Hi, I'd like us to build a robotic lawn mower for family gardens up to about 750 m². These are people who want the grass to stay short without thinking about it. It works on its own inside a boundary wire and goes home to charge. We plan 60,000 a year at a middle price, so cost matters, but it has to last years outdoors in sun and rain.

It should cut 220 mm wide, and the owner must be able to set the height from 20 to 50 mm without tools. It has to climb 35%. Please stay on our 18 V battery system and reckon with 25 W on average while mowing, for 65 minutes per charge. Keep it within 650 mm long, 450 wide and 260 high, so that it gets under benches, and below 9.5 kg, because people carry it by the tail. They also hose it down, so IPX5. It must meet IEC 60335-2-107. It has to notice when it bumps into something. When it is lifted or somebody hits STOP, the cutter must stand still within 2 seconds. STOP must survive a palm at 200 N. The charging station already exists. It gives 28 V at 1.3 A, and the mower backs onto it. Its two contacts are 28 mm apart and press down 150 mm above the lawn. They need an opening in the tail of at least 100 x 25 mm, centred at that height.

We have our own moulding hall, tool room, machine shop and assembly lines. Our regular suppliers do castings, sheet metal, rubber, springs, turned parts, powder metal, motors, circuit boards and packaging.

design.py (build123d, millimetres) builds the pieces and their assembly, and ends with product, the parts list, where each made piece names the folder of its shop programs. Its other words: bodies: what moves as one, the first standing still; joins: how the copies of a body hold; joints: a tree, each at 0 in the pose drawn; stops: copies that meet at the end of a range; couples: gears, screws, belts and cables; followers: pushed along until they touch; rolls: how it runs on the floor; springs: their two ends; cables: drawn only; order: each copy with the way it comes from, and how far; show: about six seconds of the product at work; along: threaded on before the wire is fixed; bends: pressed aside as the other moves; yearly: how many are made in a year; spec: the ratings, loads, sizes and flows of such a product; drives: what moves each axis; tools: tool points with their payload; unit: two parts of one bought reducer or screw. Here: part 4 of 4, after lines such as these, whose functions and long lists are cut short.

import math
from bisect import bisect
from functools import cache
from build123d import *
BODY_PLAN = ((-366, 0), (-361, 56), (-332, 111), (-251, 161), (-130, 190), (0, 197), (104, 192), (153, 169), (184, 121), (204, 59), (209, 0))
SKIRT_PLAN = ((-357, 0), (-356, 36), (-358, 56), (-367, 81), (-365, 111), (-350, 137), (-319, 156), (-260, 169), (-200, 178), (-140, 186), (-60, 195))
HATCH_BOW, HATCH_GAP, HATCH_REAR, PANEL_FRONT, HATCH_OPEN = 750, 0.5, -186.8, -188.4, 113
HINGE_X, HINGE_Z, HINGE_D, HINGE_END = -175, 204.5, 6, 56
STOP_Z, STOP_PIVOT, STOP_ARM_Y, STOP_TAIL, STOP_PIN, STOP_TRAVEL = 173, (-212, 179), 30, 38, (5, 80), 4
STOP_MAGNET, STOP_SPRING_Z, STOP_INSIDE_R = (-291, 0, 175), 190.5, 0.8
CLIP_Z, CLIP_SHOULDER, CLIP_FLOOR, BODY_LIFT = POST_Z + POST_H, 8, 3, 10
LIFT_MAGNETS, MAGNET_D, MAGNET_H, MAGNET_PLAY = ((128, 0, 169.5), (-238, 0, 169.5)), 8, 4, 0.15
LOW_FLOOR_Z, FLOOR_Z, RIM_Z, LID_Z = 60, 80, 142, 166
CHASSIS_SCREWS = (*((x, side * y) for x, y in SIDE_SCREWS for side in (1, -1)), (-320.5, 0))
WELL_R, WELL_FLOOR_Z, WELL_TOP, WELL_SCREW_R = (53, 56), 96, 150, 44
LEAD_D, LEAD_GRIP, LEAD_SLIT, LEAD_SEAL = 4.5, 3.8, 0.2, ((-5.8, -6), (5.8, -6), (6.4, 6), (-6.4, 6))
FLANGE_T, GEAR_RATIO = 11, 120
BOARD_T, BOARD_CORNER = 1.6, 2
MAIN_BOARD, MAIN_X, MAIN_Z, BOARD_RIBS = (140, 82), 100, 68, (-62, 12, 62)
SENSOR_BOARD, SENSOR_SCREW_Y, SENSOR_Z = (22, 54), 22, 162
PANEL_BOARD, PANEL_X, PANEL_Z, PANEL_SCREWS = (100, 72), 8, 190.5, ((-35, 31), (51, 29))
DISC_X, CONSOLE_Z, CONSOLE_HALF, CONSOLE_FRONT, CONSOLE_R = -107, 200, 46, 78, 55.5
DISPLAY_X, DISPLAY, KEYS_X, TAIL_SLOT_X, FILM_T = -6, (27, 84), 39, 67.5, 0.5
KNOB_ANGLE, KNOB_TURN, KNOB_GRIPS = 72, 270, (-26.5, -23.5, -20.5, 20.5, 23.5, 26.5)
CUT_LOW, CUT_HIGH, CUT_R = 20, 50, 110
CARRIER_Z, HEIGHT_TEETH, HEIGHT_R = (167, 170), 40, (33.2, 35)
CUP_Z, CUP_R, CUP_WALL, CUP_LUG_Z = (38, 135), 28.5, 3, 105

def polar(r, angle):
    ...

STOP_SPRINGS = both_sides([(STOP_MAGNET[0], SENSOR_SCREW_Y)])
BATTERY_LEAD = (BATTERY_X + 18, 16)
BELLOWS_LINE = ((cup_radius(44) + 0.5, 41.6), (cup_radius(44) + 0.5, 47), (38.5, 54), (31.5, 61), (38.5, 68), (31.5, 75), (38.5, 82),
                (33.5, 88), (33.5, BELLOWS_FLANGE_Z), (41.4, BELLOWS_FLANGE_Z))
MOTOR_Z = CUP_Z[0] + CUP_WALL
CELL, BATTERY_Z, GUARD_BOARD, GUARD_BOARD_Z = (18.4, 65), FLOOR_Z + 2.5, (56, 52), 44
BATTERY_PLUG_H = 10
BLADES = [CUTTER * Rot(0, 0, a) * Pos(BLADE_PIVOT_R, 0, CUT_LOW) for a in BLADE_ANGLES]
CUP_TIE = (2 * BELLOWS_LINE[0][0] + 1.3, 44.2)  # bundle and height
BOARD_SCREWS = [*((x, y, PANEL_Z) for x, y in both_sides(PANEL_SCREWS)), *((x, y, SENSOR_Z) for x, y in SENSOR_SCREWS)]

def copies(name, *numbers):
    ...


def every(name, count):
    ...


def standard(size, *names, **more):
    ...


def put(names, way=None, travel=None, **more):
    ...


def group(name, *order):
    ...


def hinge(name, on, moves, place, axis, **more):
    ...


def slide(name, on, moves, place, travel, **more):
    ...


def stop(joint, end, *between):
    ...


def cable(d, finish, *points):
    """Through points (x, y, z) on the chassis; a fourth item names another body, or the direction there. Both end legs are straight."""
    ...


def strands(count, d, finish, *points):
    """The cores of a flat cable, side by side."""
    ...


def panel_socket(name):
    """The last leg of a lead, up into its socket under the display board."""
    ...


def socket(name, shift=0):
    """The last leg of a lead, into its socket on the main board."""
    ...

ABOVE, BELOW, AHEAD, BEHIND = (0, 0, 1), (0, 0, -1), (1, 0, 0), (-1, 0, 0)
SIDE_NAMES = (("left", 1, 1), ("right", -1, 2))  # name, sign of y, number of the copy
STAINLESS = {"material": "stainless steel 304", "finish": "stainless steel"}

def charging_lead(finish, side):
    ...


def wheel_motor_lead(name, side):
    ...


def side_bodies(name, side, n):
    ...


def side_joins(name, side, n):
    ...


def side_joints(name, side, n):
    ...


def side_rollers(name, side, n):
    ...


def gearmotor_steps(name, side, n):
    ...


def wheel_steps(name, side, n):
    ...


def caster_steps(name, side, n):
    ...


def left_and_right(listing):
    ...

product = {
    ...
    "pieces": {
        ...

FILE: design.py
        **standard("TAPPING 2.9x8", "Board screw", "Plate screw", **STAINLESS),
        **standard("TAPPING 2.9x9.5", "Ring screw", "Bellows screw", **STAINLESS),
        **standard("TAPPING 3.5x9.5", "Cover screw", **STAINLESS),
        **standard("TAPPING 3.5x13", "Battery screw", "Socket screw", "Wheel screw", "Carrier screw", **STAINLESS),
        **standard("TAPPING 4.2x16", "Chassis screw", "Knob screw", "Skirt screw", "Bumper screw", **STAINLESS),
        **standard("TAPPING 4.2x25", "Flange screw", **STAINLESS),
        **standard("ISO7380 M4x8", "Motor screw", **STAINLESS),
        **standard("ISO7380 M4x10", "Disc screw", **STAINLESS),
        **standard("ISO7380 M4x12", "Guard screw", **STAINLESS),
        **standard("ISO7380 M6x8", "Clip screw", **STAINLESS),
        **standard("ISO7380 M6x10", "Post screw", **STAINLESS),
        **standard("ISO7040 M10", "Wheel nut", **STAINLESS),
        **standard("ISO7089 M4", "Disc washer", **STAINLESS),
        **standard("ISO7089 M6", "Post washer", "Clip washer", **STAINLESS),
        **standard("ISO7089 M8", "Stem washer", "Axle washer", **STAINLESS),
        **standard("ORING 43x2", "Flange O-ring"),
        **standard("ORING 38x1.5", "Motor O-ring"),
        **standard("ORING 14x2", "Knob O-ring"),
        **standard("MAGNET 8x4", "Magnet"),
        **standard("ISO2338 5x80", "Stop pin", **STAINLESS),
        **standard("ISO2338 6x75", "Guide rod", **STAINLESS),
    },
    "bodies": {
        "chassis": ["Lower chassis-1"],
        "body": ["Body frame-1", "Top cover-1", "Hatch ring-1", "Rear panel-1", "Skirt-1", "Bumper-1", *copies("Magnet", 2, 3),
                 *every("Cover screw", 8), *every("Ring screw", 8), *every("Skirt screw", 6), *every("Bumper screw", 3)],
        "hatch": ["Hatch-1"],
        "stop key": ["Stop key-1", "Magnet-1"],
        "knob": ["Height knob-1", "Pointer cap-1", "Knob screw-1", "Height wheel-1", "Height cam-1", "Cam pin-1"],
        "cutter": ["Motor cup-1", "Follower pin-1", "Bellows-1", "Cup tie-1", "Motor O-ring-1", "Cutting motor-1", "Disc guard-1",
                   *every("Guide bush", 4), *every("Motor screw", 3), *every("Guard screw", 3)],
        "disc": ["Cutting disc-1", "Cutting motor rotor-1", "Disc hub-1", "Hub washer-1", "Hub lock washer-1", "Hub screw-1",
                 *every("Disc washer", 3), *every("Disc lock washer", 3), *every("Disc screw", 3),
                 *every("Blade insert", 3), *every("Blade screw", 3)],
        **{f"blade {n}": [f"Blade-{n}"] for n in (1, 2, 3)},
        **side_bodies(*SIDE_NAMES[0]),
        **side_bodies(*SIDE_NAMES[1]),
    },
    "joins": [
        *([copy, "Upper chassis-1", "glue"] for copy in ("Well gasket-1", "Keypad-1", "Display window-1", *every("Vent", 2))),
        *([copy, "Lower chassis-1", "press"] for copy in every("Caster bush", 4)),
        *([copy, "Cutting disc-1", "press"] for copy in every("Blade insert", 3)),  # knurled, and melted in
        ["Battery gasket-1", "Battery cover-1", "glue"],
        ["Battery protection board-1", "Battery case-1", "glue"],  # as the pack is sold
        ["Lead seal-1", "Lower chassis-1", "glue"],
        ["Lead grommet-1", "Lower chassis-1", "snap"],
        ["Display window-1", "Keypad-1", "glue"],
        ["Display-1", "Display board-1", "solder"],
        *([copy, "Stop pin-1", "press"] for copy in every("Pin cap", 2)),
        ["Magnet-1", "Stop key-1", "glue"],
        *([copy, "Body frame-1", "glue"] for copy in copies("Magnet", 2, 3)),
        *([copy, "Lower chassis-1", "glue"] for copy in every("Ferrite sleeve", 2)),  # hot melt, in their saddles
        *([copy, "Motor cup-1", "press"] for copy in every("Guide bush", 4)),
        ["Cam pin-1", "Height wheel-1", "press"],
        ["Follower pin-1", "Motor cup-1", "press"],
        ["Pointer cap-1", "Height knob-1", "snap"],
        ["Cup tie-1", "Bellows-1", "tie"],
        ["Bellows-1", "Motor cup-1", "press"],
        *left_and_right(side_joins),
    ],
    "joints": [
        *left_and_right(side_joints),
        hinge("height knob", "chassis", "knob", (DISC_X, 0, CARRIER_Z[1]), BELOW, range=[0, KNOB_TURN],
              holds_by=["Detent spring-1", "Height wheel-1"]),
        slide("cutting height", "chassis", "cutter", (DISC_X, 0, CUP_LUG_Z), CUT_HIGH - CUT_LOW),
        hinge("disc", "cutter", "disc", (DISC_X, 0, MOTOR_Z), ABOVE),
        *(hinge(f"blade {n}", "disc", f"blade {n}", place.position, ABOVE) for n, place in enumerate(BLADES, 1)),
        # The body also tilts on its clips, and sways on its rubber posts: 4 mm back, and at the tail 1.2 forward or aside
        slide("body lift", "chassis", "body", (-60, 0, CLIP_Z + CLIP_SHOULDER), BODY_LIFT, holds_by="hand"),
        hinge("hatch", "body", "hatch", (HINGE_X, 0, HINGE_Z), (0, -1, 0), range=[0, HATCH_OPEN], holds_by="hand"),
        hinge("stop key", "chassis", "stop key", (STOP_PIVOT[0], 0, STOP_PIVOT[1]), (0, -1, 0), range=[0, STOP_TRAVEL]),
    ],
    "stops": [
        *(stop("hatch", end, "Hatch-1", "Body frame-1") for end in (0, HATCH_OPEN)),
        *(stop("stop key", end, "Stop key-1", "Upper chassis-1") for end in (0, STOP_TRAVEL)),
        *(stop("body lift", end, "Body frame-1", "Post clip-1") for end in (0, BODY_LIFT)),
        *(stop("height knob", end, "Height cam-1", "Follower pin-1") for end in (0, KNOB_TURN)),
    ],
    "couples": [{"follows": f"{name} rotor", "drive": f"{name} wheel", "ratio": GEAR_RATIO,
                 "between": [f"Wheel motor rotor-{n}", f"Wheel shaft-{n}"], "unit": True} for name, _, n in SIDE_NAMES],
    "followers": [{"joint": "cutting height", "between": ["Follower pin-1", "Height cam-1"], "toward": -1}],
    "bends": [["Detent spring-1", "Height wheel-1"]],
    "springs": [
        *({"copy": f"Stop spring-{n}", "from": ["chassis", [x, y, LID_Z]], "to": ["stop key", [x, y, STOP_SPRING_Z]]}
          for n, (x, y) in enumerate(STOP_SPRINGS, 1)),
        # The bellows is a seal, fast at both ends, that folds as the cutter rises
        {"copy": "Bellows-1", "from": ["chassis", [DISC_X, 0, BELLOWS_LINE[-1][1]]], "to": ["cutter", [DISC_X, 0, CUP_TIE[1]]]},
    ],
    "rolls": {"along": list(AHEAD), "wheels": left_and_right(side_rollers)},
    "drives": [
        *({"joint": f"{name} wheel", "by": [f"Wheel motor-{n}", f"Wheel motor rotor-{n}"], "rated": 2, "peak": 4.5, "speed": 216}
          for name, _, n in SIDE_NAMES),
        {"joint": "disc", "by": ["Cutting motor-1", "Cutting motor rotor-1"], "rated": 0.1, "peak": 0.16, "speed": 15000},
    ],
    "tools": [{"on": "Cutting disc-1", "at": [DISC_X, 0, CUT_LOW], "payload_kg": 0}],
    # Supply rails: battery 18 V (15 to 21 V) through a 10 A fuse and the main switch, a FET that the ON key closes and the controller
    #   holds; switched off, the pack gives 40 uA. Station 28 V 1.3 A through the charging plates to a charger that needs no controller:
    #   1.5 A up to 21 V, then tapering, a tenth of it into a flat pack, and only while the pack's thermistor reads 0 to 45 C.
    #   5 V 0.5 A and 3.3 V 0.3 A from the main board's converters, which battery or station feeds; they also feed the lid's boards.
    # Wheel motors and cutting motor: one three-phase bridge each, sine-commutated by Hall sensors in the same lead. The wheels' bridges
    #   bear 2.5 A peak, the cutter's 8 A; the controller holds the cutting motor to its peak of 3.2 A (2.3 A rms).
    #   Three FETs on each motor short its winding unless the RUN latch is set: on 1 ohm the disc then falls under 20 rpm in 0.9 s.
    # STOP key and body lift: magnets, north pole down, over linear Hall sensors. The key gives 7.5 mT at rest and 21 pressed, and counts as
    #   up only between 4.5 and 12.3 mT, so that a lost or reversed magnet or a broken lead also stops the mower; the controller reads a
    #   second sensor. The body has a magnet at nose and tail, 22 mT at rest; lifted at either end or side, one rises 4 mm or more
    #   and falls under 10 mT. Each of these clears the RUN latch at once, which disables all bridges and applies the brakes,
    #   whatever the controller does. Only the START key, on a line of its own, sets it again.
    # Collision: two more Hall sensors beside each lift sensor read the body's sway along and across, from 0.5 mm (about 20 N).
    # Boundary loop: a coil and amplifier on each sensor board. Display, keypad, buzzer and radio: on the display board.
    # Keypad, sensor boards and stop board plug into the display board, so that only the ribbon joins lid and tub.
    "cables": [
        # Battery, with a loop that lets the pack out of its bay to be unplugged; charging plates, wheel motors and cutting motor
        cable(LEAD_D, "red rubber", (*BATTERY_LEAD, BATTERY_Z + GUARD_BOARD_Z + BATTERY_PLUG_H), (*BATTERY_LEAD, RIM_Z - 4),
              (-254, 15, 151, BEHIND), (-271, 30, 151), (-255, 45, 152, AHEAD), (-215, 45, 153),
              (-185, 44, 154), (-150, 66, 148), (-100, 72, 142), (-30, 66, 139), (40, 55, 137), *socket("battery")),
        charging_lead("red rubber", 1),
        charging_lead("black rubber", -1),
        *(wheel_motor_lead(name, side) for name, side, _ in SIDE_NAMES),
        cable(LEAD_D, "black rubber", (DISC_X + 27.3, 0, MOTOR_Z + 46, "cutter"), (DISC_X + 27.3, 0, 102, "cutter"),
              (DISC_X + 49, 0, WELL_TOP - 6, AHEAD), (DISC_X + 62, 0, WELL_TOP - 6, AHEAD), *socket("cutter")),
        # The ribbon, 250 long, with a fold that lets the lid rise 180 mm or stand beside the tub; the keypad's tail; the leads of the
        # two sensor boards and the stop board. They have 20, 10, 7 and 4 cores
        *strands(4, 1.2, "light grey plastic", *panel_socket("ribbon")[::-1], (16, -18, 160), (-26, -22, 156, BEHIND), (-40, -24, 143, BELOW),
                 (-26, -26, 130, AHEAD), (30, -34, 131), *socket("ribbon")),
        *strands(2, 0.3, "light grey plastic", (TAIL_SLOT_X, 0, CONSOLE_Z), (TAIL_SLOT_X, 0, 191.5), (63, 0, 187.5, BEHIND), (58, 0, 187.5),
                 (54, 0, PANEL_Z - BOARD_T)),
        *strands(2, 1.6, "white plastic", (LIFT_MAGNETS[0][0] - 7, 0, SENSOR_Z - 3), (MAIN_X - 14, 0, SENSOR_Z - 3), (58, 11, 160),
                 *panel_socket("front")),
        *strands(2, 1.6, "white plastic", (LIFT_MAGNETS[1][0] + 7, 0, SENSOR_Z - 3), (-218, 0, SENSOR_Z - 3), (-190, -20, 158), (-160, -48, 158),
                 (DISC_X, -65, 158), (-58, -46, 158), (-38, -22, 162), *panel_socket("rear")),
        *strands(2, 1.6, "white plastic", (STOP_MAGNET[0] + 7, 0, SENSOR_Z - 3), (-274, 0, SENSOR_Z - 3), (-263, -20, 156), (-245, -37, 154),
                 (-200, -38, 154), (-160, -56, 153), (DISC_X, -70, 153), (-52, -44, 152), (-44, -10, 158), *panel_socket("stop")),
    ],
    "order": [
        # Lower chassis, with cutter and height setting
        put("Lower chassis-1"),
        put(copies("Caster bush", 1, 3), BELOW, 15),
        put([*copies("Caster bush", 2, 4), *every("Guide rod", 2)], ABOVE, 80),
        group("height", put("Height cam-1"), put("Height carrier-1", ABOVE, 40), put("Height wheel-1", ABOVE, 35),
              put("Cam pin-1", (*polar(1, KNOB_ANGLE), 0), 20), put("Detent spring-1", ABOVE, 20), put("Detent screw-1", ABOVE, 20)),
        group("cutter", put("Motor cup-1"), put(copies("Guide bush", 1, 3), BELOW, 15), put(copies("Guide bush", 2, 4), ABOVE, 15),
              put("Motor O-ring-1", ABOVE, 120), put(["Cutting motor-1", "Cutting motor rotor-1"], ABOVE, 120),
              put(every("Motor screw", 3), BELOW, 20), put("@height", ABOVE, 30), put("Follower pin-1", BEHIND, 20)),
        put("@cutter", ABOVE, 150), put("Lead seal-1", ABOVE, 20), put(every("Carrier screw", 4), ABOVE, 20),
        put("Bellows-1", BELOW, 75), put("Bellows ring-1", BELOW, 75), put(every("Bellows screw", 6), BELOW, 20), put("Cup tie-1", in_place="tied"),
        # Wheel motors, main board and charging socket; their leads are plugged in while the tub is open
        *left_and_right(gearmotor_steps),
        put(["Main board-1", *every("Ferrite sleeve", 2), "Sealing cord-1"], ABOVE, 90),
        group("socket", put("Charging socket-1"), put(every("Charging plate", 2), AHEAD, 25),
              put(every("Ring terminal", 2), AHEAD, 15), put(every("Plate screw", 2), AHEAD, 15)),
        put("Lead grommet-1", BEHIND, 20), put("@socket", ABOVE, 35), put(every("Socket screw", 2), ABOVE, 25),
        # Lid and battery
        group("display", put("Display board-1"), put("Display-1", ABOVE, 15)),
        group("lid", put("Upper chassis-1"), put(["Display window-1", *every("Vent", 2)], ABOVE, 15), put("Keypad-1", ABOVE, 15),
              put("@display", BELOW, 65), put([*every("Sensor board", 2), "Stop board-1", "Well gasket-1"], BELOW, 25),
              put(every("Board screw", len(BOARD_SCREWS)), BELOW, 60)),
        put("@lid", ABOVE, 70), put(every("Chassis screw", len(CHASSIS_SCREWS)), ABOVE, 25),
        put(["Battery case-1", "Battery protection board-1", *every("Battery cell", 5)], BELOW, 70),
        group("battery cover", put("Battery cover-1"), put("Battery gasket-1", ABOVE, 10)),
        put("@battery cover", BELOW, 15), put(every("Battery screw", 4), BELOW, 20),
        # Casters, posts, wheels and controls
        *left_and_right(caster_steps),
        *(put([f"Post {part}-{n}" for part in ("foot", "rubber", "head")], ABOVE, 30) for n in (1, 2, 3, 4)),
        put(every("Post washer", 4), BELOW, 15), put(every("Post screw", 4), BELOW, 15),
        put(every("Post clip", 4), ABOVE, 15), put(every("Clip washer", 4), ABOVE, 30), put(every("Clip screw", 4), ABOVE, 35),
        *left_and_right(wheel_steps),
        put(every("Stop spring", 2), ABOVE, 15),
        group("stop key", put("Stop key-1"), put("Magnet-1", BELOW, 15)),
        put("@stop key", ABOVE, 35), put("Stop pin-1", (0, 1, 0), 85), put("Pin cap-1", (0, 1, 0), 10), put("Pin cap-2", (0, -1, 0), 10),
        put("Knob O-ring-1", ABOVE, 20), put("Height knob-1", ABOVE, 25), put("Knob screw-1", ABOVE, 25), put("Pointer cap-1", ABOVE, 15),
        # Body
        group("body", put("Body frame-1"), put(copies("Magnet", 2, 3), BELOW, 20), put("Top cover-1", ABOVE, 70),
              put(every("Cover screw", 8), BELOW, 20), put("Hatch-1", ABOVE, 25),
              put(["Hatch ring-1", "Rear panel-1"], ABOVE, 30), put(every("Ring screw", 8), BELOW, 20)),
        put("@body", ABOVE, 190), put("Skirt-1", BEHIND, 300), put("Bumper-1", AHEAD, 100),
        put([*every("Skirt screw", 6), *every("Bumper screw", 3)], BELOW, 20),
        # Guard, disc and blades
        put("Disc guard-1", BELOW, 20), put(every("Guard screw", 3), BELOW, 20),
        put("Disc hub-1", BELOW, 20), put("Hub washer-1", BELOW, 15), put("Hub lock washer-1", BELOW, 15), put("Hub screw-1", BELOW, 15),
        group("disc", put("Cutting disc-1"), put(every("Blade insert", 3), BELOW, 15), put(every("Blade", 3), BELOW, 10),
              put(every("Blade screw", 3), BELOW, 15)),
        put("@disc", BELOW, 15), put(every("Disc washer", 3), BELOW, 15), put(every("Disc lock washer", 3), BELOW, 15),
        put(every("Disc screw", 3), BELOW, 15),
    ],
    "show": [
        {"move": {"hatch": 100}, "seconds": 0.8},
        {"move": {"height knob": 180}, "seconds": 1},
        {"move": {"hatch": 0}, "seconds": 0.7},
        {"move": {"roll": 760, "disc": 2880}, "seconds": 2.4, "steady": True},
        {"move": {"left swivel": 40, "right swivel": 40, "disc": 3600}, "seconds": 0.7},
        {"move": {"stop key": STOP_TRAVEL}, "seconds": 0.4},
    ],
    "spec": {
        "size": [580, 390, 230], "grams": 8300, "volts": 18, "watts": 25, "run_hours": 1.08,
        "ip": 45,
        "work": [{"drive": "height knob", "by": "hand", "out": "cutting height", "travel": CUT_HIGH - CUT_LOW, "newtons": 20}],
        # A palm of 200 N on STOP, a collision at full speed, carrying by the tail at 2 g, a hand against the knob's stop, a blocked wheel
        "loads": [{"joint": "stop key", "newton_metres": 16},
                  {"on": "Bumper-1", "newtons": 180, "way": list(BEHIND), "at": [BODY_PLAN[-1][0], 0, 85]},
                  {"on": "Skirt-1", "newtons": 165, "way": list(BEHIND), "at": [SKIRT_PLAN[0][0] + 4, 0, 75]},
                  {"joint": "height knob", "newton_metres": 2.5},
                  {"joint": "left wheel", "newton_metres": 4.5}],
    },
}
